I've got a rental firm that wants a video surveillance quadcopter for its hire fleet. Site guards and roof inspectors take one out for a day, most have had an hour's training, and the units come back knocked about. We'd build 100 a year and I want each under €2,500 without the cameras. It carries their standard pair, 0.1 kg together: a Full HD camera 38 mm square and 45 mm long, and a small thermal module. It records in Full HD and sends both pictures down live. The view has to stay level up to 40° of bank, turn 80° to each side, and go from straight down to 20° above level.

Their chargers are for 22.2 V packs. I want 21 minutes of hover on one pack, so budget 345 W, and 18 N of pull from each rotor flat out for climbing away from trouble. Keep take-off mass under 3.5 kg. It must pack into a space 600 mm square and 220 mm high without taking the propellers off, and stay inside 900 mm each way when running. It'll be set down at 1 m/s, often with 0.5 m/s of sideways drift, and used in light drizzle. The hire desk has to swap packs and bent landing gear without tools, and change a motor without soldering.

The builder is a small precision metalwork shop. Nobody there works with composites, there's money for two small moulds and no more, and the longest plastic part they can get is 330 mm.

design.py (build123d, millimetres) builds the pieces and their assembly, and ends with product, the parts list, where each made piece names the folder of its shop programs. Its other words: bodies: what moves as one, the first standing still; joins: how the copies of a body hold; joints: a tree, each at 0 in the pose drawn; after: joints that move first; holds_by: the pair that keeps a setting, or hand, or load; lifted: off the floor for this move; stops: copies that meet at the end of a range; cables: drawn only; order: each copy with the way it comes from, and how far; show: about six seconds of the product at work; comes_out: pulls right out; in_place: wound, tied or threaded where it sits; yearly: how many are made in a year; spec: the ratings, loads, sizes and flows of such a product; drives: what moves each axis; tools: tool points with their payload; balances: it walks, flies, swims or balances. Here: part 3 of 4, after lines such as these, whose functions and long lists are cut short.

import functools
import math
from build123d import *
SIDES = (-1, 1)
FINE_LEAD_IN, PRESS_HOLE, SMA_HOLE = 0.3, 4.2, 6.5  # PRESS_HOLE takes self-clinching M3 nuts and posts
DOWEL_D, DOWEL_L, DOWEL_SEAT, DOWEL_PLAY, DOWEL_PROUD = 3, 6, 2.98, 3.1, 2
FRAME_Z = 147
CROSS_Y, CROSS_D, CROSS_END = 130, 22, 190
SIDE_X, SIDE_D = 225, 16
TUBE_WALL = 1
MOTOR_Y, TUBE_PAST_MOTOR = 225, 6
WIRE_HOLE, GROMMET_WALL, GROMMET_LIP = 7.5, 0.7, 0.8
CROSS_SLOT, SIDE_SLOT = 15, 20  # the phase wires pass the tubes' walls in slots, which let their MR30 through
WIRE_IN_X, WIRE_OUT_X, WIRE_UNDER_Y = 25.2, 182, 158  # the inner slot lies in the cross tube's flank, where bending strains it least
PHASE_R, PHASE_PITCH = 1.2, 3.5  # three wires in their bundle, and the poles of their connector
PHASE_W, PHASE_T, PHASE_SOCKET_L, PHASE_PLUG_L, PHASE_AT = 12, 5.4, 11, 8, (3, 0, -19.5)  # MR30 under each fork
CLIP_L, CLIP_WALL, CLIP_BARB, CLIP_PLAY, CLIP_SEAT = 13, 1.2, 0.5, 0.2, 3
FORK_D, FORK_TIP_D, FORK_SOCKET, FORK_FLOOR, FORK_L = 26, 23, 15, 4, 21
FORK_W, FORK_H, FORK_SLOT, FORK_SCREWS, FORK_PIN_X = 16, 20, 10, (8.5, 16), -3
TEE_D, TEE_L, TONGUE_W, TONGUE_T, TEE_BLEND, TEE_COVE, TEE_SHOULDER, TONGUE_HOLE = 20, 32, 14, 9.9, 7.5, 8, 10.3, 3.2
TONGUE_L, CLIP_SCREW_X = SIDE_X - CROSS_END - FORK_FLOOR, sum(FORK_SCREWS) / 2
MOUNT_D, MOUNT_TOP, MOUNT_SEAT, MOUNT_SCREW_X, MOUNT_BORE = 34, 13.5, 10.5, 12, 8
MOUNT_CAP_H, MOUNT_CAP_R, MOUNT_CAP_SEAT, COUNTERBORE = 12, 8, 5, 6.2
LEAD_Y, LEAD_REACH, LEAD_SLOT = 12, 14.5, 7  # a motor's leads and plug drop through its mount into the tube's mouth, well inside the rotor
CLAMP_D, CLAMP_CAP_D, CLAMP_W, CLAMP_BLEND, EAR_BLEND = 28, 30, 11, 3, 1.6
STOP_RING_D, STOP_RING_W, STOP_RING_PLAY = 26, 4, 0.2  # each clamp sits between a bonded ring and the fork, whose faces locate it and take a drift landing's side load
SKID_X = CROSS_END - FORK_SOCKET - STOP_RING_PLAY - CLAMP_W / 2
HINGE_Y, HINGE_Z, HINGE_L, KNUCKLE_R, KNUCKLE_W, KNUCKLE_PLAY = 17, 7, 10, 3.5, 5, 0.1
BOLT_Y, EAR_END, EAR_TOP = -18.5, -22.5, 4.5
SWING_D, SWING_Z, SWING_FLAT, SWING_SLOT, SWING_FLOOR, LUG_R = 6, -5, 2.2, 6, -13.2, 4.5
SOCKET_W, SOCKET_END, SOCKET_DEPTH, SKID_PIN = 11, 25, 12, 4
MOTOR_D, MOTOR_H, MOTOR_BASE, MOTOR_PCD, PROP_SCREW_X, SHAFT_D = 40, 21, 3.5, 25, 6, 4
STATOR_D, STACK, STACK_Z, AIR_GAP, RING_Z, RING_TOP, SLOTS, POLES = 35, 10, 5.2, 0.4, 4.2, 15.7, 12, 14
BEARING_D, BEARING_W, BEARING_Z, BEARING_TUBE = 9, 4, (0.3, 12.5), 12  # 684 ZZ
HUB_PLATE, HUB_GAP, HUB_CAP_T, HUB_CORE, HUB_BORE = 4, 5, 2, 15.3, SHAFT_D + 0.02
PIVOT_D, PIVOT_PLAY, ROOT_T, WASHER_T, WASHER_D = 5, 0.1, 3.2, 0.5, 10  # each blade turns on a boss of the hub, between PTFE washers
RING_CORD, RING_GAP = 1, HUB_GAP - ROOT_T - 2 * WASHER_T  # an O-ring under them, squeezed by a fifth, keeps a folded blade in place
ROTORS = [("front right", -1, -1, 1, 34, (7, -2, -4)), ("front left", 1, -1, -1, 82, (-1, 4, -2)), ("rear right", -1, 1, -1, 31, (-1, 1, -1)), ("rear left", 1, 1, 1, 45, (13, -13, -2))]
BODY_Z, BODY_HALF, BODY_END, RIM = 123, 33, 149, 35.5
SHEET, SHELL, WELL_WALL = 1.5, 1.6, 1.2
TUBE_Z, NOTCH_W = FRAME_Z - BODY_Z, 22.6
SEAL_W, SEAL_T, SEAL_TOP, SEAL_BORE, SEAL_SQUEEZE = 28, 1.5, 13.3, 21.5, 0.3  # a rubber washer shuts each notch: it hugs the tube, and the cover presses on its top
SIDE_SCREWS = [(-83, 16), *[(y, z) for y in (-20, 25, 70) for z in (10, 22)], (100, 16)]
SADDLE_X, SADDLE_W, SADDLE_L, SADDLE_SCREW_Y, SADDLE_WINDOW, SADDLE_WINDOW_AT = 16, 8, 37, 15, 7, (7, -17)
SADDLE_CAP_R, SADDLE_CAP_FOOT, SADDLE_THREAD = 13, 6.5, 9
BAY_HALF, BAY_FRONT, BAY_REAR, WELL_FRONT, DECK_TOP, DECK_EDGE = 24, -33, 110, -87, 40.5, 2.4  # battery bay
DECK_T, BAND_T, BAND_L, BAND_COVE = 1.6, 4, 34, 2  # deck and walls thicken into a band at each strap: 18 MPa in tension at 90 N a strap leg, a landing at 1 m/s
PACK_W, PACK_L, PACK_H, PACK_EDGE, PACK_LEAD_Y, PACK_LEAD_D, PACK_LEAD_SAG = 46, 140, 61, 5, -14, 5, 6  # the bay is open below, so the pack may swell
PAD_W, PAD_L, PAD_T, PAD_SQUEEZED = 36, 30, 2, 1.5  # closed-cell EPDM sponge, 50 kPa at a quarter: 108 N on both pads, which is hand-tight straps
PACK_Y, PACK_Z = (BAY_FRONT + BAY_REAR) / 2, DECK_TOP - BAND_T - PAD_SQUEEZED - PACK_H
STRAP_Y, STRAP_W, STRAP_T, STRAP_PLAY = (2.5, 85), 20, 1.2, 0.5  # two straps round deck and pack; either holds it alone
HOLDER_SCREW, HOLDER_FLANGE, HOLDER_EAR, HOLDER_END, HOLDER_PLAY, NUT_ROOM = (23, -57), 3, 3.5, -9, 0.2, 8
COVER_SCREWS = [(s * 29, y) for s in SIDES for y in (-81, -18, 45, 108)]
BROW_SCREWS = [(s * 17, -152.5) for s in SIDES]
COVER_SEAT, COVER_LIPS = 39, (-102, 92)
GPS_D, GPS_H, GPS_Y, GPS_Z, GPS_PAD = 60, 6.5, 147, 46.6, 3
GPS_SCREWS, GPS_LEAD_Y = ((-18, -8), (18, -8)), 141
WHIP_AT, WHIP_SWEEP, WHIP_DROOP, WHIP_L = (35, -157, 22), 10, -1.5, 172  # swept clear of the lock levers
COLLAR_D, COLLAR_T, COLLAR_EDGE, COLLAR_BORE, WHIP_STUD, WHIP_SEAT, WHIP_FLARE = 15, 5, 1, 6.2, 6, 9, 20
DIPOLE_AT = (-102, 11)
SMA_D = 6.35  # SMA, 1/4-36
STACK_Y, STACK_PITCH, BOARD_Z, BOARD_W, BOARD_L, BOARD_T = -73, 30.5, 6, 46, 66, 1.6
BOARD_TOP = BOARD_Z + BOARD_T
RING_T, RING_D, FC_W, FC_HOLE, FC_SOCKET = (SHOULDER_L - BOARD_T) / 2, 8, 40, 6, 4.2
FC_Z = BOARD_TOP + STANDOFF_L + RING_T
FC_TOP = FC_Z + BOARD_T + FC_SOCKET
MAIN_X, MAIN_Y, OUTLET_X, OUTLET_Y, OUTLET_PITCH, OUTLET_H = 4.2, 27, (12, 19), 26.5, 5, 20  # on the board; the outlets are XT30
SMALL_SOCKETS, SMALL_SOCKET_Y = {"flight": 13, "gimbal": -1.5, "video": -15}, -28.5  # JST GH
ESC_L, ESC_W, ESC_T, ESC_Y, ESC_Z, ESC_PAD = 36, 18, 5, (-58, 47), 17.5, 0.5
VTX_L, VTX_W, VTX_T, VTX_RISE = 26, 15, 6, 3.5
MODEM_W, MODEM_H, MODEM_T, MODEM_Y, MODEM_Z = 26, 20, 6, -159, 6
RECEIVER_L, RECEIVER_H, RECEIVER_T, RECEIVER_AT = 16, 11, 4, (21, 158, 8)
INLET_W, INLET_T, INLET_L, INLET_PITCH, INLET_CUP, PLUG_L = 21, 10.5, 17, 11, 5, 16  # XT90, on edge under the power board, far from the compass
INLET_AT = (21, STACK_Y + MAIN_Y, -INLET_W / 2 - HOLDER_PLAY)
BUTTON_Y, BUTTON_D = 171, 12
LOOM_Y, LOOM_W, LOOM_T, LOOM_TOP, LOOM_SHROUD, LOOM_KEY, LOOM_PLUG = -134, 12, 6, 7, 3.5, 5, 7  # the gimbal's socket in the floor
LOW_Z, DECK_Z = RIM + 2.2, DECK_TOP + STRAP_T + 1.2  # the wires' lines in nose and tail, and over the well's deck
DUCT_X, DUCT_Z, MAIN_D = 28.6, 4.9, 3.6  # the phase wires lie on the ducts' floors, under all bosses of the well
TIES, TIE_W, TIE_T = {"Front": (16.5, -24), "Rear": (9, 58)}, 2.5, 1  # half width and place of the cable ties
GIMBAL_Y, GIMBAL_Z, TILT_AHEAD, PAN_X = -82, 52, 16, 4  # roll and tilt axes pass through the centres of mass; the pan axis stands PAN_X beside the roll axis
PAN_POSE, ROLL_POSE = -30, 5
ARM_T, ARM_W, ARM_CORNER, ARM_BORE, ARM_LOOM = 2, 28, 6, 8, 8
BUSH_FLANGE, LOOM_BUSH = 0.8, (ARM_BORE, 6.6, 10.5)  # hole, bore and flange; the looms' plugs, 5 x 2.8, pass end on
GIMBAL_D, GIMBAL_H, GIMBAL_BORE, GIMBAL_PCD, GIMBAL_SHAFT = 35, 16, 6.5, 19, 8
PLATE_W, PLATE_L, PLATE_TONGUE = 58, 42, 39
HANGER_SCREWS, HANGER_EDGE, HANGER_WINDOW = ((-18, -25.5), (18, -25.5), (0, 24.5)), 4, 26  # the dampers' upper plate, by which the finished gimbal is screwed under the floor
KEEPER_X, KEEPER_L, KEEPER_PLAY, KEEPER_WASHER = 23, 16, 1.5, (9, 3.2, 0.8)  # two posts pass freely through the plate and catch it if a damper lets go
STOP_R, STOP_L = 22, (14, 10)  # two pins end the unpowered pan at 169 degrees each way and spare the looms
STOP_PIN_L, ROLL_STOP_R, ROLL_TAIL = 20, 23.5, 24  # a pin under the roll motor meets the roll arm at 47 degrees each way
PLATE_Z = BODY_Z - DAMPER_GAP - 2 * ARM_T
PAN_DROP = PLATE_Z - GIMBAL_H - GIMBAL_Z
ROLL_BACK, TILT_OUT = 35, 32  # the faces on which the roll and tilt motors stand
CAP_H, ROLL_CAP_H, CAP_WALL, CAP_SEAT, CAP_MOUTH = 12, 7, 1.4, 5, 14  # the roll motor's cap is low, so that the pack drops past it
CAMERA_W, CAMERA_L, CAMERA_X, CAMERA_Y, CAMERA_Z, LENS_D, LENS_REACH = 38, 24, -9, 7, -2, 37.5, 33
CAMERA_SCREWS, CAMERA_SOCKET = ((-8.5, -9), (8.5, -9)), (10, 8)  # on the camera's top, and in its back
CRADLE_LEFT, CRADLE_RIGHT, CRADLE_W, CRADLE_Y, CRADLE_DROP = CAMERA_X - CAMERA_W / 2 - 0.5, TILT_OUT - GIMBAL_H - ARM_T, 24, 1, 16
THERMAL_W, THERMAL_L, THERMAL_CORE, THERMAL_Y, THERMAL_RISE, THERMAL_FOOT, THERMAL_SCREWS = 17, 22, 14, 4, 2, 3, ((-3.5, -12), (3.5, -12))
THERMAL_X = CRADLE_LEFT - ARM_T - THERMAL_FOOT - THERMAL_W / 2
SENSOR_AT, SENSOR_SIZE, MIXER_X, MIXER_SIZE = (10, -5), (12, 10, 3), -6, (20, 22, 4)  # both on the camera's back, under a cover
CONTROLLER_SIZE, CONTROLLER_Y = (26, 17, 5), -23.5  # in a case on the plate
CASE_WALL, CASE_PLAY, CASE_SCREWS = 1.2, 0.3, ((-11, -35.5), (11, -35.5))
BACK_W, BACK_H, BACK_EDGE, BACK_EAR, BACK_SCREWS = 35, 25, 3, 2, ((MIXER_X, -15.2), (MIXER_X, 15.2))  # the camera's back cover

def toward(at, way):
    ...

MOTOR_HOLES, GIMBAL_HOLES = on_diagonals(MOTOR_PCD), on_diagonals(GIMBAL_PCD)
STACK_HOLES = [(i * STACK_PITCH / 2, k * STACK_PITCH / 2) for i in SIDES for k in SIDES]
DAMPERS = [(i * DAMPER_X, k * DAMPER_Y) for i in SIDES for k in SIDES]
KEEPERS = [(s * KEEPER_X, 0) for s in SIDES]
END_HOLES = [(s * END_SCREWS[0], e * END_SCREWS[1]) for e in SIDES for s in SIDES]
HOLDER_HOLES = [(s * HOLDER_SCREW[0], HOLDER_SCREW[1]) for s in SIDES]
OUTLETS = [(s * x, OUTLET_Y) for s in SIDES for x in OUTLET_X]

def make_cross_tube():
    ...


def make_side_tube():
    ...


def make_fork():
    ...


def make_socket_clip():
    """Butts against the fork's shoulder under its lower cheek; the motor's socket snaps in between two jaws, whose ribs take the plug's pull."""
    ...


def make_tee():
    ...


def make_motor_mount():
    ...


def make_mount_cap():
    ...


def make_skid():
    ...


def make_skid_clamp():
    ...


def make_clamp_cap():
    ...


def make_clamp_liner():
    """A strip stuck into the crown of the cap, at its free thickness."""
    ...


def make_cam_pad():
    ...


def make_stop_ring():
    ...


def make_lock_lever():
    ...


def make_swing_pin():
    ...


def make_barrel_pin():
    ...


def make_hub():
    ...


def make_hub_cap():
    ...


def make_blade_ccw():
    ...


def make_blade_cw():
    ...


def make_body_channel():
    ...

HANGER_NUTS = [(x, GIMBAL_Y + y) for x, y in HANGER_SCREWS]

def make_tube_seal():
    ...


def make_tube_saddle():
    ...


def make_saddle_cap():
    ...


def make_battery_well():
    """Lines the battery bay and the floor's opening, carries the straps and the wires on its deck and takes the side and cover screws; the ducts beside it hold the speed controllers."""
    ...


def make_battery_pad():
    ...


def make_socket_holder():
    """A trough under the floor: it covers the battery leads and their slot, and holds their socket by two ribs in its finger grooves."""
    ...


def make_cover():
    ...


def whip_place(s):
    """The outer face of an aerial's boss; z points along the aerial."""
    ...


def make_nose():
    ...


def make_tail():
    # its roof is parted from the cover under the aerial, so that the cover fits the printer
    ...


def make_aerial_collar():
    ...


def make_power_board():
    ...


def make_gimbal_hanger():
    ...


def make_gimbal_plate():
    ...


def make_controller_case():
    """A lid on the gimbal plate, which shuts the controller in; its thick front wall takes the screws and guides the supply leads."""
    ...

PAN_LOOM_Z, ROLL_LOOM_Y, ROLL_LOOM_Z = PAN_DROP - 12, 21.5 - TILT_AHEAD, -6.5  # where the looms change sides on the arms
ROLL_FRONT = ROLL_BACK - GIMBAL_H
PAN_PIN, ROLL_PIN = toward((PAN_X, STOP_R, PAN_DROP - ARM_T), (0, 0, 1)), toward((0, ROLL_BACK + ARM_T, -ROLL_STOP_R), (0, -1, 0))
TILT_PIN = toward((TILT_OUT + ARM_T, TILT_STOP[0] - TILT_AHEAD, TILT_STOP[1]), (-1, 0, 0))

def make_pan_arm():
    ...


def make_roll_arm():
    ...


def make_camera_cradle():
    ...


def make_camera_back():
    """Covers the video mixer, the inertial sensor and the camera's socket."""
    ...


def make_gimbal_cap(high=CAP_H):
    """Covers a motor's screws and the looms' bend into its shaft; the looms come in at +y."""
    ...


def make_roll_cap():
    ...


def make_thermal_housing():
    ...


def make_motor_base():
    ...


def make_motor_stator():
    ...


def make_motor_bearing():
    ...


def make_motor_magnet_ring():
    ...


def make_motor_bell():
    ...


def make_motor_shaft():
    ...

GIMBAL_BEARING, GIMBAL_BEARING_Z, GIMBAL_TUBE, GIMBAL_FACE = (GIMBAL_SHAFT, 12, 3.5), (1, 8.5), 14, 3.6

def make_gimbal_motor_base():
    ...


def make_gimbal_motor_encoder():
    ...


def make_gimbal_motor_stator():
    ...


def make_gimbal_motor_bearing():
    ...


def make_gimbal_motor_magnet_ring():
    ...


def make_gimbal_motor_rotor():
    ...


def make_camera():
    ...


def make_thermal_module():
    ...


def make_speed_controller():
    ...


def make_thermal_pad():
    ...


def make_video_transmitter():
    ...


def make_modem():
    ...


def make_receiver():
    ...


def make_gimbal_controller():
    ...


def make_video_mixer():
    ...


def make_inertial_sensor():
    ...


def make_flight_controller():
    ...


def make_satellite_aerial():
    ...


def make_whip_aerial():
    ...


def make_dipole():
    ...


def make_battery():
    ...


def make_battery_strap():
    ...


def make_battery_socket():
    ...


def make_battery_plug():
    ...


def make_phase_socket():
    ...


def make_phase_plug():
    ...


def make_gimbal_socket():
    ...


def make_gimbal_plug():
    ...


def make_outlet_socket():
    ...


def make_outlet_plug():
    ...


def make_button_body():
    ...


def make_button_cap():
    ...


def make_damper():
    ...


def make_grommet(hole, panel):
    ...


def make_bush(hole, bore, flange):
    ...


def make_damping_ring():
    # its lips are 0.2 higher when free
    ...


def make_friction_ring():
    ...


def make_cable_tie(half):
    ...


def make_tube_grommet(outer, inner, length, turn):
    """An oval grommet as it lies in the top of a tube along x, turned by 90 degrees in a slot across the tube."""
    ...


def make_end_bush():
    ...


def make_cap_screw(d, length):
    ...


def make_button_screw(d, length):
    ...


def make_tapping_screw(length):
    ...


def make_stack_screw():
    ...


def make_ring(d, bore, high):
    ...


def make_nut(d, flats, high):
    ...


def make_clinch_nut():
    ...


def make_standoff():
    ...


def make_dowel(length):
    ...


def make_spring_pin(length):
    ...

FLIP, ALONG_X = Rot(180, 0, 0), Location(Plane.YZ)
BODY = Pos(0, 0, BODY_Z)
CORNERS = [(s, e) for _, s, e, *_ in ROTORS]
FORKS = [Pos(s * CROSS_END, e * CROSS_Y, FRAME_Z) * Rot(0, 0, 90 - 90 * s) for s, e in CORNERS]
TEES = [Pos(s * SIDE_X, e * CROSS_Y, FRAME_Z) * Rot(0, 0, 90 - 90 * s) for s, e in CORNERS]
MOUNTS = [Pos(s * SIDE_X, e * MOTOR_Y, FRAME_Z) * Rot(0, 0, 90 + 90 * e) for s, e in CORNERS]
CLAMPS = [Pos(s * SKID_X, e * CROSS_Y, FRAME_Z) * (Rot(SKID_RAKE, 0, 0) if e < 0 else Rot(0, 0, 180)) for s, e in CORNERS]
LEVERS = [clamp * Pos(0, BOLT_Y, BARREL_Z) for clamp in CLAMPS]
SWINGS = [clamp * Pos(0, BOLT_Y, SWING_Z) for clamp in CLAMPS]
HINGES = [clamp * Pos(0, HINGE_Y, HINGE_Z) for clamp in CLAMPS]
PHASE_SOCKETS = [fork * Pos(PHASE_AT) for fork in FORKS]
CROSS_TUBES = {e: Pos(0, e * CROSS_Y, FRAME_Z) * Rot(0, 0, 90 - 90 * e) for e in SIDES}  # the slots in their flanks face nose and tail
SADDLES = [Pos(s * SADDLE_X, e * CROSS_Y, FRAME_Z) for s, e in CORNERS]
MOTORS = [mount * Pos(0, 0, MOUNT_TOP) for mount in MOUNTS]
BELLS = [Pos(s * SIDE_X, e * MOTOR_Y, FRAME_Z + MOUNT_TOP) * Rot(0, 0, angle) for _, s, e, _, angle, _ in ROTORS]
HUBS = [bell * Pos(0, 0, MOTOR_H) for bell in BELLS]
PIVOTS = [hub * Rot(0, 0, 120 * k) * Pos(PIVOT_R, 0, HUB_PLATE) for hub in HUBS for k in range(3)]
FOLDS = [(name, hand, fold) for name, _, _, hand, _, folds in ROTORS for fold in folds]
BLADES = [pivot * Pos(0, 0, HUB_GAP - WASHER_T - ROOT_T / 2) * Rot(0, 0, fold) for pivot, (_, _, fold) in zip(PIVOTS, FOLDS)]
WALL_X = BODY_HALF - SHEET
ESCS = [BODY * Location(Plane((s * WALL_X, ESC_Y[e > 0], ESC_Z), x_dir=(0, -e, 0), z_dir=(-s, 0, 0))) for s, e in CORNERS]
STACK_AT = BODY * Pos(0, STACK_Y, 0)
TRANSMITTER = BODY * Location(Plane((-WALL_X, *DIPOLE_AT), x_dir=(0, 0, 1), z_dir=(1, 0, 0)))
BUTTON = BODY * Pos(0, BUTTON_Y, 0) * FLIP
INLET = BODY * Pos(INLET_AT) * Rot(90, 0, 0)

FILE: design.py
LOOM = BODY * Pos(0, LOOM_Y, 0)
HANGER = BODY * Pos(0, GIMBAL_Y, -ARM_T)
PLATE = Pos(0, GIMBAL_Y, PLATE_Z)
PAN = Pos(0, GIMBAL_Y, GIMBAL_Z) * Rot(0, 0, PAN_POSE) * Pos(-PAN_X, 0, 0)
ROLL = PAN * Rot(0, ROLL_POSE, 0)
TILT = ROLL * Pos(0, -TILT_AHEAD, 0)
CAMERA = TILT * Pos(CAMERA_X, CAMERA_Y, CAMERA_Z)
ON_PAN, ON_ROLL, ON_TILT = Pos(PAN_X, 0, PLATE_Z - GIMBAL_Z) * FLIP, Location((0, ROLL_BACK, 0), (90, 0, 0)), Location((TILT_OUT, -TILT_AHEAD, 0), (0, -90, 0))
STATORS = [PLATE * FLIP, PAN * ON_ROLL, ROLL * ON_TILT]
ARMATURES = [PAN * ON_PAN, ROLL * ON_ROLL, ROLL * ON_TILT]
CAPS = [PAN * Location(Plane((0, ROLL_BACK + ARM_T, 0), x_dir=(-1, 0, 0), z_dir=(0, 1, 0))), ROLL * Location(Plane((TILT_OUT + ARM_T, -TILT_AHEAD, 0), x_dir=(0, 0, -1), z_dir=(1, 0, 0)))]
CAMERA_REAR = CAMERA * Location(Plane((0, CAMERA_L / 2, 0), x_dir=(1, 0, 0), z_dir=(0, 1, 0)))
THERMAL = TILT * Pos(THERMAL_X, 0, 0)
STATOR_BACKS = [at * Pos(0, 0, -ARM_T) * FLIP for at in STATORS]
ROTOR_BACKS = [at * Pos(0, 0, GIMBAL_H + ARM_T) for at in ARMATURES]
KEEPER_ENDS = [HANGER * Pos(x, y, ARM_T - KEEPER_L) * FLIP for x, y in KEEPERS]

if __name__ == "__main__":
    cross_tube, side_tube, fork, tee, mount, mount_cap = make_cross_tube(), make_side_tube(), make_fork(), make_tee(), make_motor_mount(), make_mount_cap()
    skid, clamp, lever, barrel, saddle, saddle_cap = make_skid(), make_skid_clamp(), make_lock_lever(), make_barrel_pin(), make_tube_saddle(), make_saddle_cap()
    clamp_cap, swing_pin, clip, phase_socket, phase_plug = make_clamp_cap(), make_swing_pin(), make_socket_clip(), make_phase_socket(), make_phase_plug()
    hub, hub_cap, blade_ccw, blade_cw, collar, pad, strap = make_hub(), make_hub_cap(), make_blade_ccw(), make_blade_cw(), make_aerial_collar(), make_battery_pad(), make_battery_strap()
    motor_base, motor_stator, motor_bearing = make_motor_base(), make_motor_stator(), make_motor_bearing()
    motor_ring, motor_bell, motor_shaft = make_motor_magnet_ring(), make_motor_bell(), make_motor_shaft()
    gimbal_base, gimbal_encoder, gimbal_stator = make_gimbal_motor_base(), make_gimbal_motor_encoder(), make_gimbal_motor_stator()
    gimbal_bearing, gimbal_ring, gimbal_rotor = make_gimbal_motor_bearing(), make_gimbal_motor_magnet_ring(), make_gimbal_motor_rotor()
    esc, esc_pad, whip, damper, outlet_socket, outlet_plug = make_speed_controller(), make_thermal_pad(), make_whip_aerial(), make_damper(), make_outlet_socket(), make_outlet_plug()
    fork_pin, tee_pin, skid_pin, dowel, hinge_pin = make_spring_pin(FORK_D), make_spring_pin(TEE_D), make_spring_pin(10), make_dowel(DOWEL_L), make_dowel(HINGE_L)
    fork_screw, motor_screw, hub_screw, pivot_screw = make_button_screw(3, 20), make_button_screw(3, 6), make_button_screw(3, 14), make_button_screw(3, 10)
    mount_screw, draw_bolt, floor_screw, thermal_screw, clip_screw = make_cap_screw(3, 12), make_cap_screw(3, 20), make_button_screw(3, 8), make_cap_screw(2, 5), make_cap_screw(2, 6)
    gimbal_screw, cap_screw, aerial_screw = make_button_screw(2.5, 5), make_button_screw(2.5, 10), make_button_screw(2.5, 6)
    body_screw, cover_screw, stack_screw, clinch_nut, friction_ring = make_tapping_screw(6.5), make_tapping_screw(9.5), make_stack_screw(), make_clinch_nut(), make_friction_ring()
    washer, post, soft_ring = make_ring(WASHER_D, PIVOT_D + 0.3, WASHER_T), make_ring(PRESS_HOLE, 3, BOARD_Z), make_damping_ring()
    whip_nut, standoff = make_nut(WHIP_STUD, 8, 2), make_standoff()
    cross_grommet, fork_grommet = (make_tube_grommet(d, CROSS_D - 2 * TUBE_WALL, CROSS_SLOT, 90) for d in (CROSS_D, FORK_D))
    side_grommet, end_bush = make_tube_grommet(SIDE_D, SIDE_D - 2 * TUBE_WALL, SIDE_SLOT, 0), make_end_bush()
    liner, cam_pad, stop_ring, seal = make_clamp_liner(), make_cam_pad(), make_stop_ring(), make_tube_seal()
    arm_grommet, loom_bush = make_grommet(ARM_LOOM, ARM_T), make_bush(*LOOM_BUSH)
    keeper_post, keeper_washer, stop_pin = make_ring(PRESS_HOLE, 3, KEEPER_L), make_ring(*KEEPER_WASHER), make_ring(PRESS_HOLE, 3, STOP_PIN_L)
    assembly = Compound(children=[
        BODY * make_body_channel(),  # Body channel-1
        *[at * cross_tube for at in CROSS_TUBES.values()],  # Cross tube
        *[Pos(s * (WALL_X - SEAL_T / 2) - SEAL_T / 2, e * CROSS_Y, FRAME_Z) * ALONG_X * seal for s, e in CORNERS],  # Tube seal
        *[toward((s * (SKID_X - CLAMP_W / 2 - STOP_RING_PLAY), e * CROSS_Y, FRAME_Z), (-s, 0, 0)) * stop_ring for s, e in CORNERS],  # Stop ring
        *[at * saddle for at in SADDLES],  # Tube saddle
        *[at * saddle_cap for at in SADDLES],  # Saddle cap
        *[at * Pos(0, 0, DOWEL_PROUD - DOWEL_L - CROSS_D / 2) * dowel for at in SADDLES],  # Saddle dowel
        *[at * Pos(0, k * SADDLE_SCREW_Y, SADDLE_CAP_FOOT) * mount_screw for at in SADDLES for k in SIDES],  # Saddle screw
        *[at * Pos(0, k * SADDLE_SCREW_Y, -TUBE_Z) * FLIP * floor_screw for at in SADDLES for k in SIDES],  # Floor screw
        *[at * fork for at in FORKS],  # Fork
        *[at * Pos(FORK_PIN_X, 0, 0) * Rot(90, 0, 0) * fork_pin for at in FORKS],  # Fork pin
        *[at * Pos(x, 0, FORK_H / 2) * fork_screw for at in FORKS for x in FORK_SCREWS],  # Fork screw
        *[Pos(s * SIDE_X, 0, FRAME_Z) * side_tube for s in SIDES],  # Side tube
        *[Pos(s * WIRE_IN_X, e * CROSS_Y, FRAME_Z) * Rot(-90 * e, 0, 0) * cross_grommet for s, e in CORNERS],  # Cross tube grommet
        *[at * Pos(WIRE_OUT_X - CROSS_END, 0, 0) * FLIP * fork_grommet for at in FORKS],  # Fork grommet
        *[Pos(s * SIDE_X, e * WIRE_UNDER_Y, FRAME_Z) * Rot(180, 0, 90) * side_grommet for s, e in CORNERS],  # Side tube grommet
        *[at * toward((0, -TUBE_PAST_MOTOR, 0), (0, -1, 0)) * end_bush for at in MOUNTS],  # Tube end bush
        *[at * clip for at in FORKS],  # Socket clip
        *[at * Pos(CLIP_SCREW_X, 0, -FORK_H / 2 - CLIP_SEAT) * FLIP * clip_screw for at in FORKS],  # Clip screw
        *[at * phase_socket for at in PHASE_SOCKETS],  # Phase socket
        *[at * phase_plug for at in PHASE_SOCKETS],  # Phase plug
        *[at * tee for at in TEES],  # T-piece
        *[at * tee_pin for at in TEES],  # T-piece pin
        *[at * mount for at in MOUNTS],  # Motor mount
        *[at * mount_cap for at in MOUNTS],  # Mount cap
        *[at * Pos(0, 0, -MOUNT_CAP_H) * dowel for at in MOUNTS],  # Mount dowel
        *[at * Pos(s * MOUNT_SCREW_X, 0, -MOUNT_CAP_SEAT) * FLIP * mount_screw for at in MOUNTS for s in SIDES],  # Mount screw
        *[at * Pos(x, y, MOUNT_SEAT) * FLIP * motor_screw for at in MOUNTS for x, y in MOTOR_HOLES],  # Motor screw
        *[Pos(s * SKID_X, 0, 0) * skid for s in SIDES],  # Skid
        *[at * clamp for at in CLAMPS],  # Skid clamp
        *[at * Pos(0, 0, SOCKET_DEPTH - SOCKET_END - SKID_PIN) * Rot(0, 90, 0) * skid_pin for at in CLAMPS],  # Skid pin
        *[at * lever for at in LEVERS],  # Lock lever
        *[at * ALONG_X * barrel for at in LEVERS],  # Barrel pin
        *[at * Pos(0, 0, -SWING_FLAT) * FLIP * draw_bolt for at in SWINGS],  # Draw bolt
        *[at * ALONG_X * swing_pin for at in SWINGS],  # Swing pin
        *[at * clamp_cap for at in CLAMPS],  # Clamp cap
        *[at * liner for at in CLAMPS],  # Clamp liner
        *[at * Pos(0, BOLT_Y, EAR_TOP) * cam_pad for at in CLAMPS],  # Cam pad
        *[at * toward((-HINGE_L / 2, 0, 0), (1, 0, 0)) * hinge_pin for at in HINGES],  # Hinge pin
        *[at * motor_base for at in MOTORS],  # Motor base
        *[at * Pos(0, 0, STACK_Z) * motor_stator for at in MOTORS],  # Motor stator
        *[at * Pos(0, 0, z) * motor_bearing for at in MOTORS for z in BEARING_Z],  # Motor bearing
        *[at * Pos(0, 0, RING_Z) * motor_ring for at in BELLS],  # Motor magnet ring
        *[at * motor_bell for at in BELLS],  # Motor bell
        *[at * motor_shaft for at in BELLS],  # Motor shaft
        *[at * hub for at in HUBS],  # Hub
        *[at * Pos(0, 0, HUB_PLATE + HUB_GAP) * hub_cap for at in HUBS],  # Hub cap
        *[at * Pos(s * PROP_SCREW_X, 0, HUB_PLATE + HUB_GAP + HUB_CAP_T) * hub_screw for at in HUBS for s in SIDES],  # Hub screw
        *[at * Pos(0, 0, HUB_GAP + HUB_CAP_T) * pivot_screw for at in PIVOTS],  # Pivot screw
        *[at * Pos(0, 0, RING_GAP / 2) * friction_ring for at in PIVOTS],  # Friction ring
        *[at * Pos(0, 0, RING_GAP) * washer for at in PIVOTS],  # Lower blade washer
        *[at * Pos(0, 0, HUB_GAP - WASHER_T) * washer for at in PIVOTS],  # Upper blade washer
        *[at * blade_ccw for at, (_, hand, _) in zip(BLADES, FOLDS) if hand > 0],  # Blade CCW
        *[at * blade_cw for at, (_, hand, _) in zip(BLADES, FOLDS) if hand < 0],  # Blade CW
        BODY * make_battery_well(),  # Battery well-1

        *[BODY * toward((s * BODY_HALF, y, z), (s, 0, 0)) * body_screw for s in SIDES for y, z in SIDE_SCREWS],  # Side screw
        *[BODY * Pos(x, y, SHEET) * clinch_nut for x, y in HOLDER_HOLES],  # Holder nut
        BODY * Pos(0, TIES["Front"][1]) * make_cable_tie(TIES["Front"][0]),  # Front cable tie-1
        BODY * Pos(0, TIES["Rear"][1]) * make_cable_tie(TIES["Rear"][0]),  # Rear cable tie-1
        *[BODY * Pos(0, y, DECK_TOP - BAND_T - PAD_T) * pad for y in STRAP_Y],  # Battery pad
        BODY * Pos(0, PACK_Y, PACK_Z) * make_battery(),  # Battery-1
        *[BODY * Pos(0, y, 0) * strap for y in STRAP_Y],  # Battery strap
        BODY * make_socket_holder(),  # Socket holder-1
        *[BODY * Pos(x, y, -HOLDER_FLANGE) * FLIP * motor_screw for x, y in HOLDER_HOLES],  # Holder screw
        INLET * make_battery_socket(),  # Battery socket-1
        INLET * make_battery_plug(),  # Battery plug-1
        *[at * esc_pad for at in ESCS],  # Thermal pad
        *[at * Pos(0, 0, ESC_PAD) * esc for at in ESCS],  # Speed controller
        *[STACK_AT * Pos(x, y) * post for x, y in STACK_HOLES],  # Board post
        STACK_AT * Pos(0, 0, BOARD_Z) * make_power_board(),  # Power board-1
        *[STACK_AT * Pos(x, y, BOARD_TOP) * outlet_socket for x, y in OUTLETS],  # Outlet socket
        *[STACK_AT * Pos(x, y, BOARD_TOP) * outlet_plug for x, y in OUTLETS],  # Outlet plug
        *[STACK_AT * Pos(x, y, BOARD_TOP) * standoff for x, y in STACK_HOLES],  # Standoff
        *[STACK_AT * Pos(x, y, FC_Z - RING_T) * soft_ring for x, y in STACK_HOLES],  # Damping ring
        STACK_AT * Pos(0, 0, FC_Z) * make_flight_controller(),  # Flight controller-1
        *[STACK_AT * Pos(x, y, FC_Z - RING_T) * stack_screw for x, y in STACK_HOLES],  # Stack screw
        TRANSMITTER * make_video_transmitter(),  # Video transmitter-1
        TRANSMITTER * Pos(0, 0, -SHEET) * FLIP * make_nut(SMA_D, 8, 2),  # SMA nut-1
        BODY * Pos(-BODY_HALF - 3, *DIPOLE_AT) * make_dipole(),  # Video dipole-1
        LOOM * make_gimbal_socket(),  # Gimbal socket-1
        LOOM * make_gimbal_plug(),  # Gimbal plug-1
        BODY * make_nose(),  # Nose-1
        *[BODY * whip_place(s) * collar for s in SIDES],  # Aerial collar
        *[BODY * whip_place(s) * Pos(0, 0, COLLAR_T) * whip for s in SIDES],  # Whip aerial
        *[BODY * whip_place(s) * Pos(0, 0, -WHIP_SEAT) * FLIP * whip_nut for s in SIDES],  # Whip nut
        BODY * Location(Plane((0, MODEM_Y, MODEM_Z + MODEM_H / 2), x_dir=(-1, 0, 0), z_dir=(0, 1, 0))) * make_modem(),  # Telemetry modem-1
        BODY * make_tail(),  # Tail-1
        *[BODY * Pos(x, y) * FLIP * body_screw for x, y in END_HOLES],  # End screw
        BUTTON * make_button_body(),  # Safety switch-1
        BUTTON * make_button_cap(),  # Safety button-1
        BUTTON * Pos(0, 0, -SHELL) * FLIP * make_nut(BUTTON_D, 14, 3),  # Switch nut-1
        BODY * Location(Plane((*RECEIVER_AT[:2], RECEIVER_AT[2] + RECEIVER_H / 2), x_dir=(0, 1, 0), z_dir=(1, 0, 0))) * make_receiver(),  # Control receiver-1
        BODY * make_cover(),  # Cover-1
        *[BODY * Pos(x, y, COVER_SEAT) * cover_screw for x, y in COVER_SCREWS + BROW_SCREWS],  # Cover screw
        BODY * Pos(0, GPS_Y, GPS_Z) * make_satellite_aerial(),  # Satellite aerial-1
        *[BODY * Pos(x, GPS_Y + y, GPS_Z - GPS_PAD) * FLIP * aerial_screw for x, y in GPS_SCREWS],  # Aerial screw
        HANGER * make_gimbal_hanger(),  # Gimbal hanger-1
        *[BODY * Pos(x, y, SHEET) * clinch_nut for x, y in HANGER_NUTS],  # Hanger nut
        *[HANGER * Pos(x, y) * FLIP * motor_screw for x, y in HANGER_SCREWS],  # Hanger screw
        *[PLATE * Pos(x, y, ARM_T) * damper for x, y in DAMPERS],  # Damper
        PLATE * make_gimbal_plate(),  # Gimbal plate-1
        *[at * Pos(0, 0, -KEEPER_L) * keeper_post for at in KEEPER_ENDS],  # Keeper post
        *[at * keeper_washer for at in KEEPER_ENDS],  # Keeper washer
        *[at * Pos(0, 0, KEEPER_WASHER[2]) * motor_screw for at in KEEPER_ENDS],  # Keeper screw
        PLATE * Pos(0, -STOP_R, ARM_T) * FLIP * make_ring(PRESS_HOLE, 3, STOP_L[0]),  # Plate stop pin-1
        PAN * PAN_PIN * make_ring(PRESS_HOLE, 3, STOP_L[1]),  # Arm stop pin-1
        PAN * ROLL_PIN * stop_pin,  # Roll stop pin-1
        ROLL * TILT_PIN * stop_pin,  # Tilt stop pin-1
        *[at * loom_bush for at in STATOR_BACKS + ROTOR_BACKS],  # Loom bush
        PLATE * Pos(0, CONTROLLER_Y, ARM_T) * make_gimbal_controller(),  # Gimbal controller-1
        PLATE * Pos(0, 0, ARM_T) * make_controller_case(),  # Controller case-1
        *[PLATE * Pos(x, y) * FLIP * body_screw for x, y in CASE_SCREWS],  # Case screw
        *[at * gimbal_base for at in STATORS],  # Gimbal motor base
        *[at * Pos(0, 0, GIMBAL_FACE) * gimbal_encoder for at in STATORS],  # Gimbal motor encoder
        *[at * Pos(0, 0, GIMBAL_FACE + 2.9) * gimbal_stator for at in STATORS],  # Gimbal motor stator
        *[at * Pos(0, 0, z) * gimbal_bearing for at in STATORS for z in GIMBAL_BEARING_Z],  # Gimbal motor bearing
        *[at * Pos(0, 0, GIMBAL_FACE + 0.5) * gimbal_ring for at in ARMATURES],  # Gimbal motor magnet ring
        *[at * gimbal_rotor for at in ARMATURES],  # Gimbal motor rotor
        *[STATOR_BACKS[0] * Pos(x, y) * gimbal_screw for x, y in GIMBAL_HOLES],  # Plate screw
        *[at * Pos(x, y) * gimbal_screw for at in CAPS for x, y in GIMBAL_HOLES[:2]],  # Stator screw
        *[at * Pos(x, y) * gimbal_screw for at in ROTOR_BACKS for x, y in GIMBAL_HOLES],  # Rotor screw
        CAPS[0] * make_roll_cap(),  # Roll cap-1
        CAPS[1] * make_gimbal_cap(),  # Gimbal cap-1
        *[at * Pos(x, y, CAP_SEAT) * cap_screw for at in CAPS for x, y in GIMBAL_HOLES[2:]],  # Gimbal cap screw
        PAN * make_pan_arm(),  # Pan arm-1
        ROLL * make_roll_arm(),  # Roll arm-1
        *[at * arm_grommet for at in (PAN * toward((0, ROLL_BACK, PAN_LOOM_Z), (0, 1, 0)), ROLL * toward((TILT_OUT, ROLL_LOOM_Y, ROLL_LOOM_Z), (1, 0, 0)))],  # Arm grommet
        TILT * make_camera_cradle(),  # Camera cradle-1
        CAMERA * make_camera(),  # Camera-1
        CAMERA_REAR * Pos(MIXER_X, 0) * make_video_mixer(),  # Video mixer-1
        *[CAMERA * Pos(x, y, CAMERA_W / 2 + ARM_T) * gimbal_screw for x, y in CAMERA_SCREWS],  # Camera screw
        CAMERA_REAR * Pos(SENSOR_AT[0], -SENSOR_AT[1]) * Rot(0, 0, -90) * make_inertial_sensor(),  # Inertial sensor-1
        CAMERA_REAR * make_camera_back(),  # Camera back-1
        *[CAMERA_REAR * Pos(x, y, BACK_EAR) * gimbal_screw for x, y in BACK_SCREWS],  # Back screw
        THERMAL * make_thermal_housing(),  # Thermal housing-1
        THERMAL * Pos(0, THERMAL_Y, THERMAL_RISE) * make_thermal_module(),  # Thermal module-1
        *[THERMAL * toward((THERMAL_W / 2, y, z), (-1, 0, 0)) * thermal_screw for y, z in THERMAL_SCREWS],  # Thermal screw
    ])


# ---------------------------------------------------------------- wiring

def laid(corners, radius, aside, pole, bundled):
    """A wire's points and directions along corners (body, point), bent at radius. It starts pole aside of that line, and lies aside of it as far as corner number bundled."""
    spots, aside = [Vector(point) for _, point in corners], Vector(aside)
    way = (spots[1] - spots[0]).normalized()
    through = [(corners[0][0], spots[0] + (aside if pole is None else pole), way)]
    for n, ((body, _), corner, ahead) in enumerate(zip(corners[1:], spots[1:], spots[2:]), 1):
        onward, aside = (ahead - corner).normalized(), aside * (n <= bundled)
        turn, axis = way.get_angle(onward), Axis((0, 0, 0), way.cross(onward))
        start = corner - way * radius * math.tan(math.radians(turn / 2))
        centre = start + axis.direction.cross(way) * radius
        fanned = n == 1 and pole is not None
        shift = onward * ((pole - aside).dot(onward) if fanned else 0)
        through += [(body, centre + shift + (start + aside - centre).rotate(axis, turn * f), way.rotate(axis, turn * f)) for f in ((0.75, 1) if fanned else (0, 0.5, 1) if turn > 50 else (0, 1))]
        aside, way = aside.rotate(axis, turn), onward
    through.append((corners[-1][0], spots[-1] + aside, way))
    return [[body, [round(v, 2) for v in point], [round(v, 3) for v in way]] for body, point, way in through]


def on(body, place, *points):
    return [(body, (place * Pos(point)).position) for point in points]


def inside(*points):
    return on("frame", BODY, *points)


def wire(d, colour, corners, radius=None, aside=(0, 0, 0), pole=None, bundled=math.inf):
    return {"d": d, "finish": f"{colour} rubber", "through": laid(corners, radius or 3.1 * d, aside, pole, bundled)}


BOARD_WIRES, FC_WIRES = STACK_Y + SMALL_SOCKET_Y, STACK_PITCH / 2


def phase_wires(s, e):
    """From the socket under the fork through the cross tube and along the duct's floor to the speed controller, and from its plug through the side tube and the mount up to the motor's coils."""
    pads, coils, under = ESC_Y[e > 0] + e * ESC_L / 2, TUBE_Z + MOUNT_TOP + STACK_Z - 1.2, TUBE_Z + PHASE_AT[2]
    socket, y, beyond = CROSS_END + PHASE_AT[0], e * CROSS_Y, e * (CROSS_Y + 16.5)
    inward = [(socket, y, under), (WIRE_OUT_X, y, under), (WIRE_OUT_X, y, TUBE_Z), (WIRE_IN_X, y, TUBE_Z), (WIRE_IN_X, beyond, TUBE_Z), (WIRE_IN_X, beyond, DUCT_Z), (DUCT_X, y - e * 16, DUCT_Z),
              (DUCT_X, pads, DUCT_Z), (DUCT_X, pads - e * 6, ESC_Z - ESC_W / 2 + 0.8)]
    outward = [(socket + PHASE_SOCKET_L + PHASE_PLUG_L, y, under), (SIDE_X - 1, y, under),
               *[(SIDE_X, e * y, z) for y, z in ((WIRE_UNDER_Y - 5, under), (WIRE_UNDER_Y + 3, TUBE_Z), (MOTOR_Y + LEAD_Y, TUBE_Z), (MOTOR_Y + LEAD_Y, coils))]]
    lanes = [(Vector(0, 0, PHASE_R).rotate(Axis.X, -120 * k), Vector(0, PHASE_PITCH * k, 0)) for k in (-1, 0, 1)]
    return [wire(2, "black", inside(*[(s * x, y, z) for x, y, z in line]), 8, lane, pole) for line in (inward, outward) for lane, pole in lanes]


def battery_leads(s, colour):
    """One pole: from the pack's side round to its plug, and from the socket up through the floor into the power board."""
    x, y, z = INLET_AT[0], INLET_AT[1], INLET_AT[2] + s * INLET_PITCH / 2
    plug = x + INLET_L + PLUG_L
    bow, low = plug + (PACK_LEAD_Y - y) / 2, z - PACK_LEAD_SAG
    return [wire(PACK_LEAD_D, colour, inside((PACK_W / 2, PACK_LEAD_Y, z), (bow, PACK_LEAD_Y, low), (bow, y, low), (plug, y, z))),
            wire(MAIN_D, colour, inside((x - INLET_CUP, y, z), (s * MAIN_X, y, z), (s * MAIN_X, y, BOARD_TOP)), 3 * MAIN_D)]


def controller_wires(s, e):
    """Signal, plus and minus of a speed controller, up from its duct: a front motor's go straight to their sockets, a rear motor's along the deck."""
    y, top, level = ESC_Y[e > 0], ESC_Z + ESC_W / 2, DECK_Z if e > 0 else LOW_Z
    outlets = [(OUTLET_X[e < 0], STACK_Y + OUTLET_Y + k * OUTLET_PITCH / 2, BOARD_TOP + OUTLET_H) for k in SIDES]
    if e < 0:
        runs = [([(DUCT_X, y - dy), end[:2]], end) for dy, end in zip((16, 12, 7), [(FC_WIRES, STACK_Y - 2, FC_TOP), *outlets])]
    else:
        runs = [([(DUCT_X, y - dy), (lane, y - dy - 9), (lane, end[1])], end) for dy, lane, end in zip((8, 12, 16), (8.4, 10.3, 12.6), [(8.4, STACK_Y + FC_WIRES, FC_TOP), *outlets])]
    return [wire(d, colour, inside(*[(s * x, y, z) for x, y, z in ((*run[0], top), *[(*point, level) for point in run], end)]))
            for d, colour, (run, end) in zip((1.2, 2.2, 2.2), ("white", "red", "black"), runs)]


def over_deck(x):
    """From the tail over the rear cross tube and along the deck to the flight controller."""
    return (x, BAY_REAR + 16, LOW_Z), (x, BAY_REAR + 3, DECK_Z), (x, STACK_Y + FC_WIRES, DECK_Z), (x, STACK_Y + FC_WIRES, FC_TOP)


LOOM_LINE, LOOM_CREST, LOOM_OFF, LOOM_BEND = 5.2, 8, 3.3, 5.2  # the looms' heights over the gimbal plate's underside, their distance from an arm, their bends
CONTROLLER_FRONT, CONTROLLER_REAR = (CONTROLLER_Y + e * CONTROLLER_SIZE[1] / 2 for e in SIDES)
CAMERA_BACK, LOOP_OUT, LOOP_BEND, LOOP_PITCH = CAMERA_L / 2 + 2.3, 24, 5.8, 1.5


def service_loop():
    """Supply, commands and picture cross the dampers side by side in a hairpin, slack for the keepers' play and for pulling the plug."""
    low, level, front = -LOOM_PLUG - LOOP_BEND - 0.2, PLATE_Z - BODY_Z + LOOM_LINE - 1, GIMBAL_Y - PLATE_TONGUE - LOOP_BEND
    corners = inside((0, LOOM_Y, -LOOM_PLUG), (0, LOOM_Y, low), (LOOP_OUT, LOOM_Y - 6, low), (LOOP_OUT, front, (low + level) / 2), (0, front, level), (0, GIMBAL_Y + CONTROLLER_FRONT, level))
    return [wire(d, colour, corners, LOOP_BEND, (0, k * LOOP_PITCH, 0)) for d, colour, k in ((1.2, "white", -1), (1.4, "red", 0), (1.2, "yellow", 1))]


def gimbal_looms():
    """Four looms go from the controller down the pan shaft. The roll and tilt motors' own leads end at their rims; the cameras' and the sensor's go on through the tilt shaft and past the camera's side."""
    gap, rim = CRADLE_RIGHT - 2.2, GIMBAL_FACE / 2
    behind, ahead, beside = ROLL_BACK + ARM_T + LOOM_OFF, ROLL_FRONT - ARM_T - LOOM_OFF, TILT_OUT + ARM_T + LOOM_OFF
    pan = [*on("frame", PLATE, (0, CONTROLLER_REAR, LOOM_LINE), (0, CONTROLLER_REAR + 3.5, LOOM_LINE), (0, 0, LOOM_CREST)), *on("pan", PAN, (PAN_X, 0, PAN_DROP - 6))]
    roll = [*on("pan", PAN, (0, 15, PAN_DROP - 6), (0, 25, PAN_LOOM_Z), (0, behind, PAN_LOOM_Z), (0, behind, 0)), *on("roll", ROLL, (0, ahead, 0))]
    tilt = [*on("roll", ROLL, (18, ahead, ROLL_LOOM_Z), (26, ROLL_LOOM_Y, ROLL_LOOM_Z), (beside, ROLL_LOOM_Y, ROLL_LOOM_Z), (beside, -TILT_AHEAD, 0)), *on("camera", TILT, (gap, 0, 0))]
    to_roll_motor = on("pan", PAN, (0, 14, PAN_DROP - 7.5), (0, ROLL_BACK - rim, PAN_LOOM_Z - 6), (0, ROLL_BACK - rim, GIMBAL_D / 2))
    to_tilt_motor = on("roll", ROLL, (TILT_OUT - rim, ahead, 0), (TILT_OUT - rim, GIMBAL_D / 2 - TILT_AHEAD, 0))
    to_mixer, to_sensor = (on("camera", CAMERA, (gap - CAMERA_X, CAMERA_BACK, z), (x, CAMERA_BACK, z)) for x, z in ((MIXER_RIGHT, 3), (SENSOR_AT[0] + SENSOR_SIZE[1] / 2, -1.5)))
    looms = [(1.4, pan, to_roll_motor, (0, 0, -1)), (1.4, pan + roll, to_tilt_motor, (-1, 0, 0)), (1.4, pan + roll + tilt, to_mixer, (0, 0, 1)), (1, pan + roll + tilt, to_sensor, (1, 0, 0))]
    return [wire(d, "black", shared + own, LOOM_BEND, lane, bundled=len(shared) - 1) for d, shared, own, lane in looms]


def from_socket(x, *points):
    """From the gimbal's socket back under the front cross tube."""
    return inside((x, LOOM_Y, LOOM_TOP), (x, LOOM_Y, LOOM_TOP + 4.4), (x, CROSS_D / 2 - CROSS_Y, LOOM_TOP + 4.4), *points)


MIXER_LEFT, MIXER_RIGHT = (MIXER_X + s * MIXER_SIZE[0] / 2 for s in SIDES)
CABLES = [
    *battery_leads(-1, "red"), *battery_leads(1, "black"),
    *[lead for s, e in CORNERS for lead in controller_wires(s, e) + phase_wires(s, e)],
    wire(2, "grey", inside((0, GPS_LEAD_Y, GPS_Z), (0, GPS_LEAD_Y, LOW_Z), *over_deck(0))),
    wire(1.6, "white", inside((RECEIVER_AT[0] + 2.5, RECEIVER_AT[1], RECEIVER_AT[2] + RECEIVER_H), (RECEIVER_AT[0] + 2.5, RECEIVER_AT[1], LOW_Z), (5.2, 145, LOW_Z), *over_deck(5.2))),
    *[wire(0.8, colour, inside((x, BUTTON_Y, 23), (x, BUTTON_Y, LOW_Z), *over_deck(x)), 4) for colour, x in (("red", -2.5), ("black", 2.5))],
    wire(1.6, "white", inside((0, MODEM_Y + 3.5, MODEM_Z + MODEM_H), (0, MODEM_Y + 3.5, LOW_Z), (0, STACK_Y - FC_WIRES, LOW_Z), (0, STACK_Y - FC_WIRES, FC_TOP))),
    *[wire(1.2, "grey", [*inside((s * MODEM_W / 2, MODEM_Y + 4, WHIP_AT[2])), *on("frame", BODY * whip_place(s), (0, 0, -WHIP_SEAT - 3.5))]) for s in SIDES],
    wire(1.8, "red", inside((SMALL_SOCKETS["flight"], BOARD_WIRES, BOARD_TOP), (SMALL_SOCKETS["flight"], BOARD_WIRES, LOW_Z), (8, STACK_Y - FC_WIRES, LOW_Z), (8, STACK_Y - FC_WIRES, FC_TOP))),
    wire(1.4, "red", inside((SMALL_SOCKETS["video"], BOARD_WIRES, BOARD_TOP), (SMALL_SOCKETS["video"], BOARD_WIRES, 17), (VTX_T - WALL_X, BOARD_WIRES + 5, 17))),
    wire(1.4, "red", from_socket(SMALL_SOCKETS["gimbal"], *[(SMALL_SOCKETS["gimbal"], y, z) for y, z in ((BOARD_WIRES - 9, 19), (BOARD_WIRES, 19), (BOARD_WIRES, BOARD_TOP))])),
    wire(1.2, "white", from_socket(4, (4, -112, 18), (4, -112, LOW_Z), (4, STACK_Y - FC_WIRES, LOW_Z), (4, STACK_Y - FC_WIRES, FC_TOP))),
    wire(1.2, "yellow", from_socket(-4.5, (-12, -109, 14), (0.8 * VTX_T - WALL_X, -109, 14))),
    *service_loop(), *gimbal_looms(),
    wire(1.4, "black", on("frame", PLATE, (8, CONTROLLER_REAR, LOOM_LINE), (8, 26, LOOM_LINE + 2), (8, 26, -GIMBAL_FACE / 2), (8, 15.5, -GIMBAL_FACE / 2))),
    wire(1.2, "black", on("camera", CAMERA, (CAMERA_SOCKET[0], CAMERA_L / 2 - 2, CAMERA_SOCKET[1]), (CAMERA_SOCKET[0], CAMERA_BACK, CAMERA_SOCKET[1]), (MIXER_RIGHT, CAMERA_BACK, CAMERA_SOCKET[1]))),
    wire(1.2, "black", on("camera", TILT, *[(x, y, THERMAL_RISE) for x, y in ((THERMAL_X, THERMAL_Y + THERMAL_L / 2 - SHELL - 2), (THERMAL_X, CAMERA_Y + CAMERA_BACK), (CAMERA_X + MIXER_LEFT, CAMERA_Y + CAMERA_BACK))])),
]


# ---------------------------------------------------------------- product

def copies(name, count, first=1):
    return [f"{name}-{k}" for k in range(first, first + count)]


def share(name, each, k):
    """The copies of a piece that belong to the k-th of several equal groups."""
    return copies(name, each, k * each + 1)


def thread(male, d, pitch, start, end):
    return {"male": male, "d": d, "pitch": pitch, "from": list(start), "to": list(end)}


def tapped(d, spots, z0, z1):
    return [thread(False, d, {2: 0.4, 2.5: 0.45, 3: 0.5}[d], (x, y, z0), (x, y, z1)) for x, y in spots]


def made(folder, material, finish, **more):
    return {"folder": folder, "material": material, "finish": finish, **more}


def bought(name, material, finish, grams, **more):
    return {"bought": name, "material": material, "finish": finish, "grams": grams, **more}


def black(name):
    return {"bought": name, "finish": "blackened steel"}


def spring_pin(length):
    return bought(f"slotted spring pin ISO 8752 2 x {length}", "spring steel", "blackened steel", round(0.015 * length, 2), flexible=True)


def grommet(hole, panel):
    return bought(f"thin-walled rubber grommet for a {hole} mm hole in a {panel} mm wall, bore {hole - 2 * GROMMET_WALL:.1f}", "rubber", "black rubber", 0.1)


def oval_grommet(length, panel):
    return bought(f"thin-walled oval rubber grommet for a {WIRE_HOLE} x {length} mm slot in a {panel} mm wall", "rubber", "black rubber", 0.2)


def bush(hole, bore, flange):
    return bought(f"nylon shoulder bush for a {hole} mm hole, bore {bore}, flange {flange}", "PA6", "black plastic", 0.1)


def spot(place, *point):
    return [round(v, 3) for v in (place * Pos(point or (0, 0, 0))).position]


def way(place, *direction):
    return [round(v, 5) for v in (place * Pos(direction)).position - place.position]


def put(names, direction, travel):
    return {"put": [names] if isinstance(names, str) else names, "from": list(direction), "travel": travel}


def group(name, steps, direction, travel):
    return [{"group": name, "steps": steps}, put("@" + name, direction, travel)]


ABOVE, BELOW = (0, 0, 1), (0, 0, -1)
ALUMINIUM, HARD_ALUMINIUM, SHEET_ALUMINIUM = "aluminium 6061-T6", "aluminium 7075-T6", "aluminium 5052-H32"
BLACK, RED, RED_PAINT = "black anodised", "#c81e28 anodised", "#e62a1e paint"
ROTOR_MOTOR = "brushless outrunner motor 3510, 400 KV, 25.2 V 20 A, shaft 4"
GIMBAL_MOTOR = "brushless gimbal motor 2804, 100 KV, hollow shaft, with magnetic encoder, 12 V 1 A"
SWITCH = "panel push button 12 mm, momentary, flush, 2 A"
BLADE_COPIES = [f"Blade {'CCW' if hand > 0 else 'CW'}-{sum(h == hand for _, h, _ in FOLDS[:k + 1])}" for k, (_, hand, _) in enumerate(FOLDS)]
BLADE_NAMES = [f"blade {name} {k % 3 + 1}" for k, (name, _, _) in enumerate(FOLDS)]
ROTOR_NAMES, LOCK_NAMES, BOLT_NAMES, CAP_NAMES = ([f"{kind} {name}" for name, *_ in ROTORS] for kind in ("rotor", "lock", "swing bolt", "clamp cap"))
SKID_NAMES = {-1: "skid right", 1: "skid left"}


def motor_fixed(k):
    return [f"Motor base-{k + 1}", f"Motor stator-{k + 1}", *share("Motor bearing", 2, k)]


def motor_turning(k):
    return [f"Motor {part}-{k + 1}" for part in ("bell", "magnet ring", "shaft")]


def gimbal_fixed(k):
    return [*[f"Gimbal motor {part}-{k + 1}" for part in ("base", "encoder", "stator")], *share("Gimbal motor bearing", 2, k)]


def gimbal_turning(k):
    return [f"Gimbal motor {part}-{k + 1}" for part in ("rotor", "magnet ring")]


def gimbal_motor(k):
    return gimbal_fixed(k) + gimbal_turning(k)


def cap_screws(k):
    return [*share("Stator screw", 2, k), ("Roll cap-1", "Gimbal cap-1")[k], *share("Gimbal cap screw", 2, k)]


def corners_of(s):
    return [k for k, (side, _) in enumerate(CORNERS) if side == s]


def skid_steps(s):
    steps = [{"put": [f"Skid-{1 + (s > 0)}"]}]
    for k in corners_of(s):
        steps += [put(f"Skid clamp-{k + 1}", way(CLAMPS[k], 0, 0, 1), 15), put([f"Skid pin-{k + 1}", f"Swing pin-{k + 1}"], (s, 0, 0), 15)]
    return steps


def lock_steps(k):
    n, up, inward = k + 1, way(CLAMPS[k], 0, 0, 1), (-CORNERS[k][0], 0, 0)
    cap = [{"put": [f"Clamp cap-{n}"]}, put(f"Clamp liner-{n}", way(CLAMPS[k], 0, 0, -1), 15), put(f"Cam pad-{n}", up, 15)]
    return [*group(f"clamp cap {n}", cap, up, 20), put(f"Hinge pin-{n}", inward, 15), *group(f"lever {n}", [{"put": [f"Lock lever-{n}"]}, put(f"Barrel pin-{n}", inward, 15)], up, 35),
            put(f"Draw bolt-{n}", way(CLAMPS[k], 0, 0, -1), 25)]


def cross_steps(k):
    """A cross tube with its forks; each speed controller's leads are drawn through it with their socket on, and the grommets follow over the socket."""
    steps = [{"put": [f"Cross tube-{k + 1}"]}, put(share("Cross tube grommet", 2, k), (0, SIDES[k], 0), 15)]
    for n, s in enumerate(SIDES, 2 * k + 1):
        steps += [put(f"Tube seal-{n}", (s, 0, 0), 170), put(f"Stop ring-{n}", (s, 0, 0), 40), put(f"Fork-{n}", (s, 0, 0), 20), put(f"Fork pin-{n}", (0, 1, 0), 30),
                  put([f"Fork grommet-{n}", f"Socket clip-{n}"], BELOW, 15), put(f"Clip screw-{n}", BELOW, 20), put(f"Phase socket-{n}", BELOW, 15)]
    return steps


def side_steps(s):
    """A side tube with its motors; each motor's plug goes through its mount, into the tube's mouth and out by the slot before the cap is on."""
    steps = [{"put": [f"Side tube-{1 + (s > 0)}"]}]
    for k in corners_of(s):
        n, end = k + 1, (0, CORNERS[k][1], 0)
        motor = [{"put": motor_fixed(k) + motor_turning(k)}, put(f"Motor mount-{n}", BELOW, 15), put(share("Motor screw", 4, k), BELOW, 20)]
        steps += [put(f"T-piece-{n}", end, 130), put(f"T-piece pin-{n}", ABOVE, 25), put(f"Tube end bush-{n}", end, 10), *group(f"motor {n}", motor, ABOVE, 20), put(f"Side tube grommet-{n}", BELOW, 10),
                  *group(f"mount cap {n}", [{"put": [f"Mount cap-{n}"]}, put(f"Mount dowel-{n}", BELOW, 10)], BELOW, 20), put(share("Mount screw", 2, k), BELOW, 25)]
    return steps


def propeller_steps(k):
    return [{"put": [f"Hub-{k + 1}"]}, put(share("Friction ring", 3, k), ABOVE, 10), put(share("Lower blade washer", 3, k), ABOVE, 10), put(BLADE_COPIES[3 * k:3 * k + 3], ABOVE, 20),
            put(share("Upper blade washer", 3, k), ABOVE, 10), put(f"Hub cap-{k + 1}", ABOVE, 10), put(share("Pivot screw", 3, k), ABOVE, 15)]


GIMBAL_SHEETS = ["Gimbal plate-1", "Pan arm-1", "Roll arm-1", "Camera cradle-1"]
BACK, OUT = way(PAN, 0, 1, 0), way(ROLL, 1, 0, 0)
AHEAD, LEFT, TOP = way(PAN, 0, -1, 0), way(ROLL, -1, 0, 0), way(ROLL, 0, 0, 1)
GIMBAL_STEPS = [
    {"put": ["Gimbal plate-1"]}, put(["Plate stop pin-1", "Loom bush-1"], ABOVE, 20),
    put(gimbal_motor(0), BELOW, 20), put(copies("Plate screw", 4), ABOVE, 10), put("Gimbal controller-1", ABOVE, 10), put("Controller case-1", ABOVE, 10), put(copies("Case screw", 2), BELOW, 10),
    *group("pan arm", [{"put": ["Pan arm-1"]}, put(["Arm stop pin-1", "Loom bush-4"], BELOW, 15), put(["Arm grommet-1", "Loom bush-2", "Roll stop pin-1"], BACK, 25)], BELOW, 20),
    put(share("Rotor screw", 4, 0), BELOW, 10), put(gimbal_motor(1), AHEAD, 20), put(share("Stator screw", 2, 0), BACK, 10),
    *group("roll arm", [{"put": ["Roll arm-1"]}, put("Loom bush-5", AHEAD, 10), put(["Arm grommet-2", "Loom bush-3", "Tilt stop pin-1"], OUT, 25)], AHEAD, 20),
    put(share("Rotor screw", 4, 1), AHEAD, 10), put(gimbal_motor(2), AHEAD, 45), put(share("Stator screw", 2, 1), OUT, 10),
    *group("cradle", [{"put": ["Camera cradle-1"]}, put("Loom bush-6", LEFT, 10)], AHEAD, 45), put(share("Rotor screw", 4, 2), LEFT, 20),
    *group("thermal", [{"put": ["Thermal housing-1"]}, put("Thermal module-1", AHEAD, 25)], LEFT, 15), put(copies("Thermal screw", 2), LEFT, 20),
    *group("camera", [{"put": ["Camera-1"]}, put(["Video mixer-1", "Inertial sensor-1"], BACK, 10), put("Camera back-1", BACK, 10), put(copies("Back screw", 2), BACK, 10)], AHEAD, 50),
    put(copies("Camera screw", 2), TOP, 8),
    put("Roll cap-1", BACK, 15), put(share("Gimbal cap screw", 2, 0), BACK, 20), put("Gimbal cap-1", OUT, 15), put(share("Gimbal cap screw", 2, 1), OUT, 20),
    put(copies("Damper", 4), ABOVE, 10), *group("hanger", [{"put": ["Gimbal hanger-1"]}, put(copies("Keeper post", 2), ABOVE, 20)], ABOVE, 20),
    put(copies("Keeper washer", 2), BELOW, 6), put(copies("Keeper screw", 2), BELOW, 8)]
NOSE_STEPS = [{"put": ["Nose-1"]}, *[step for k, s in enumerate(SIDES) for step in (
    put(f"Aerial collar-{k + 1}", way(whip_place(s), 0, 0, 1), 10), put(f"Whip aerial-{k + 1}", way(whip_place(s), 0, 0, 1), 25), put(f"Whip nut-{k + 1}", way(whip_place(s), 0, 0, -1), 8))],
    {"put": ["Telemetry modem-1"], "path": [[0, 3, 0], [0, 0, 4], [0, 20, 0]]}]
TAIL_STEPS = [{"put": ["Tail-1"]}, put(["Safety switch-1", "Safety button-1"], BELOW, 30), {"put": ["Switch nut-1"], "path": [[0, 0, 24], [0, -45, 0]]},
              put("Control receiver-1", (0, -1, 0), 30)]

product = {
    "name": "Video surveillance quadcopter",
    "yearly": 100,
    "pieces": {
        "Body channel": made("body_channel", SHEET_ALUMINIUM, "#d8d6d0 anodised"),
        "Cross tube": made("cross_tube", ALUMINIUM, BLACK),
        "Side tube": made("side_tube", ALUMINIUM, BLACK),
        "Tube saddle": made("tube_saddle", ALUMINIUM, BLACK),
        "Saddle cap": made("saddle_cap", ALUMINIUM, BLACK),
        "Fork": made("fork", ALUMINIUM, BLACK),
        "T-piece": made("t_piece", ALUMINIUM, BLACK),
        "Motor mount": made("motor_mount", ALUMINIUM, BLACK),
        "Mount cap": made("mount_cap", ALUMINIUM, BLACK),
        "Skid": made("skid", ALUMINIUM, BLACK),
        "Skid clamp": made("skid_clamp", ALUMINIUM, BLACK),
        "Clamp cap": made("clamp_cap", ALUMINIUM, BLACK),
        "Cam pad": made("cam_pad", "phosphor bronze", "bronze"),
        "Stop ring": made("stop_ring", ALUMINIUM, BLACK),
        "Tube seal": made("tube_seal", "rubber EPDM", "black rubber"),
        "Lock lever": made("lock_lever", ALUMINIUM, RED),
        "Barrel pin": made("barrel_pin", "stainless steel 303", "stainless steel"),
        "Swing pin": made("swing_pin", "stainless steel 303", "stainless steel"),
        "Socket clip": made("socket_clip", "PA12", "black plastic"),
        "Hub": made("hub", HARD_ALUMINIUM, RED),
        "Hub cap": made("hub_cap", HARD_ALUMINIUM, RED),
        "Blade CCW": made("blade_ccw", "PA6-GF30", "#2a2a28 plastic"),

        "Blade CW": made("blade_cw", "PA6-GF30", "#2a2a28 plastic"),
        "Battery well": made("battery_well", "PA12", "light grey plastic"),
        "Battery pad": made("battery_pad", "foam", "black foam"),
        "Socket holder": made("socket_holder", "PA12", "black plastic"),
        "Cover": made("cover", "PA12", RED_PAINT),
        "Nose": made("nose", "PA12", RED_PAINT),
        "Tail": made("tail", "PA12", RED_PAINT),
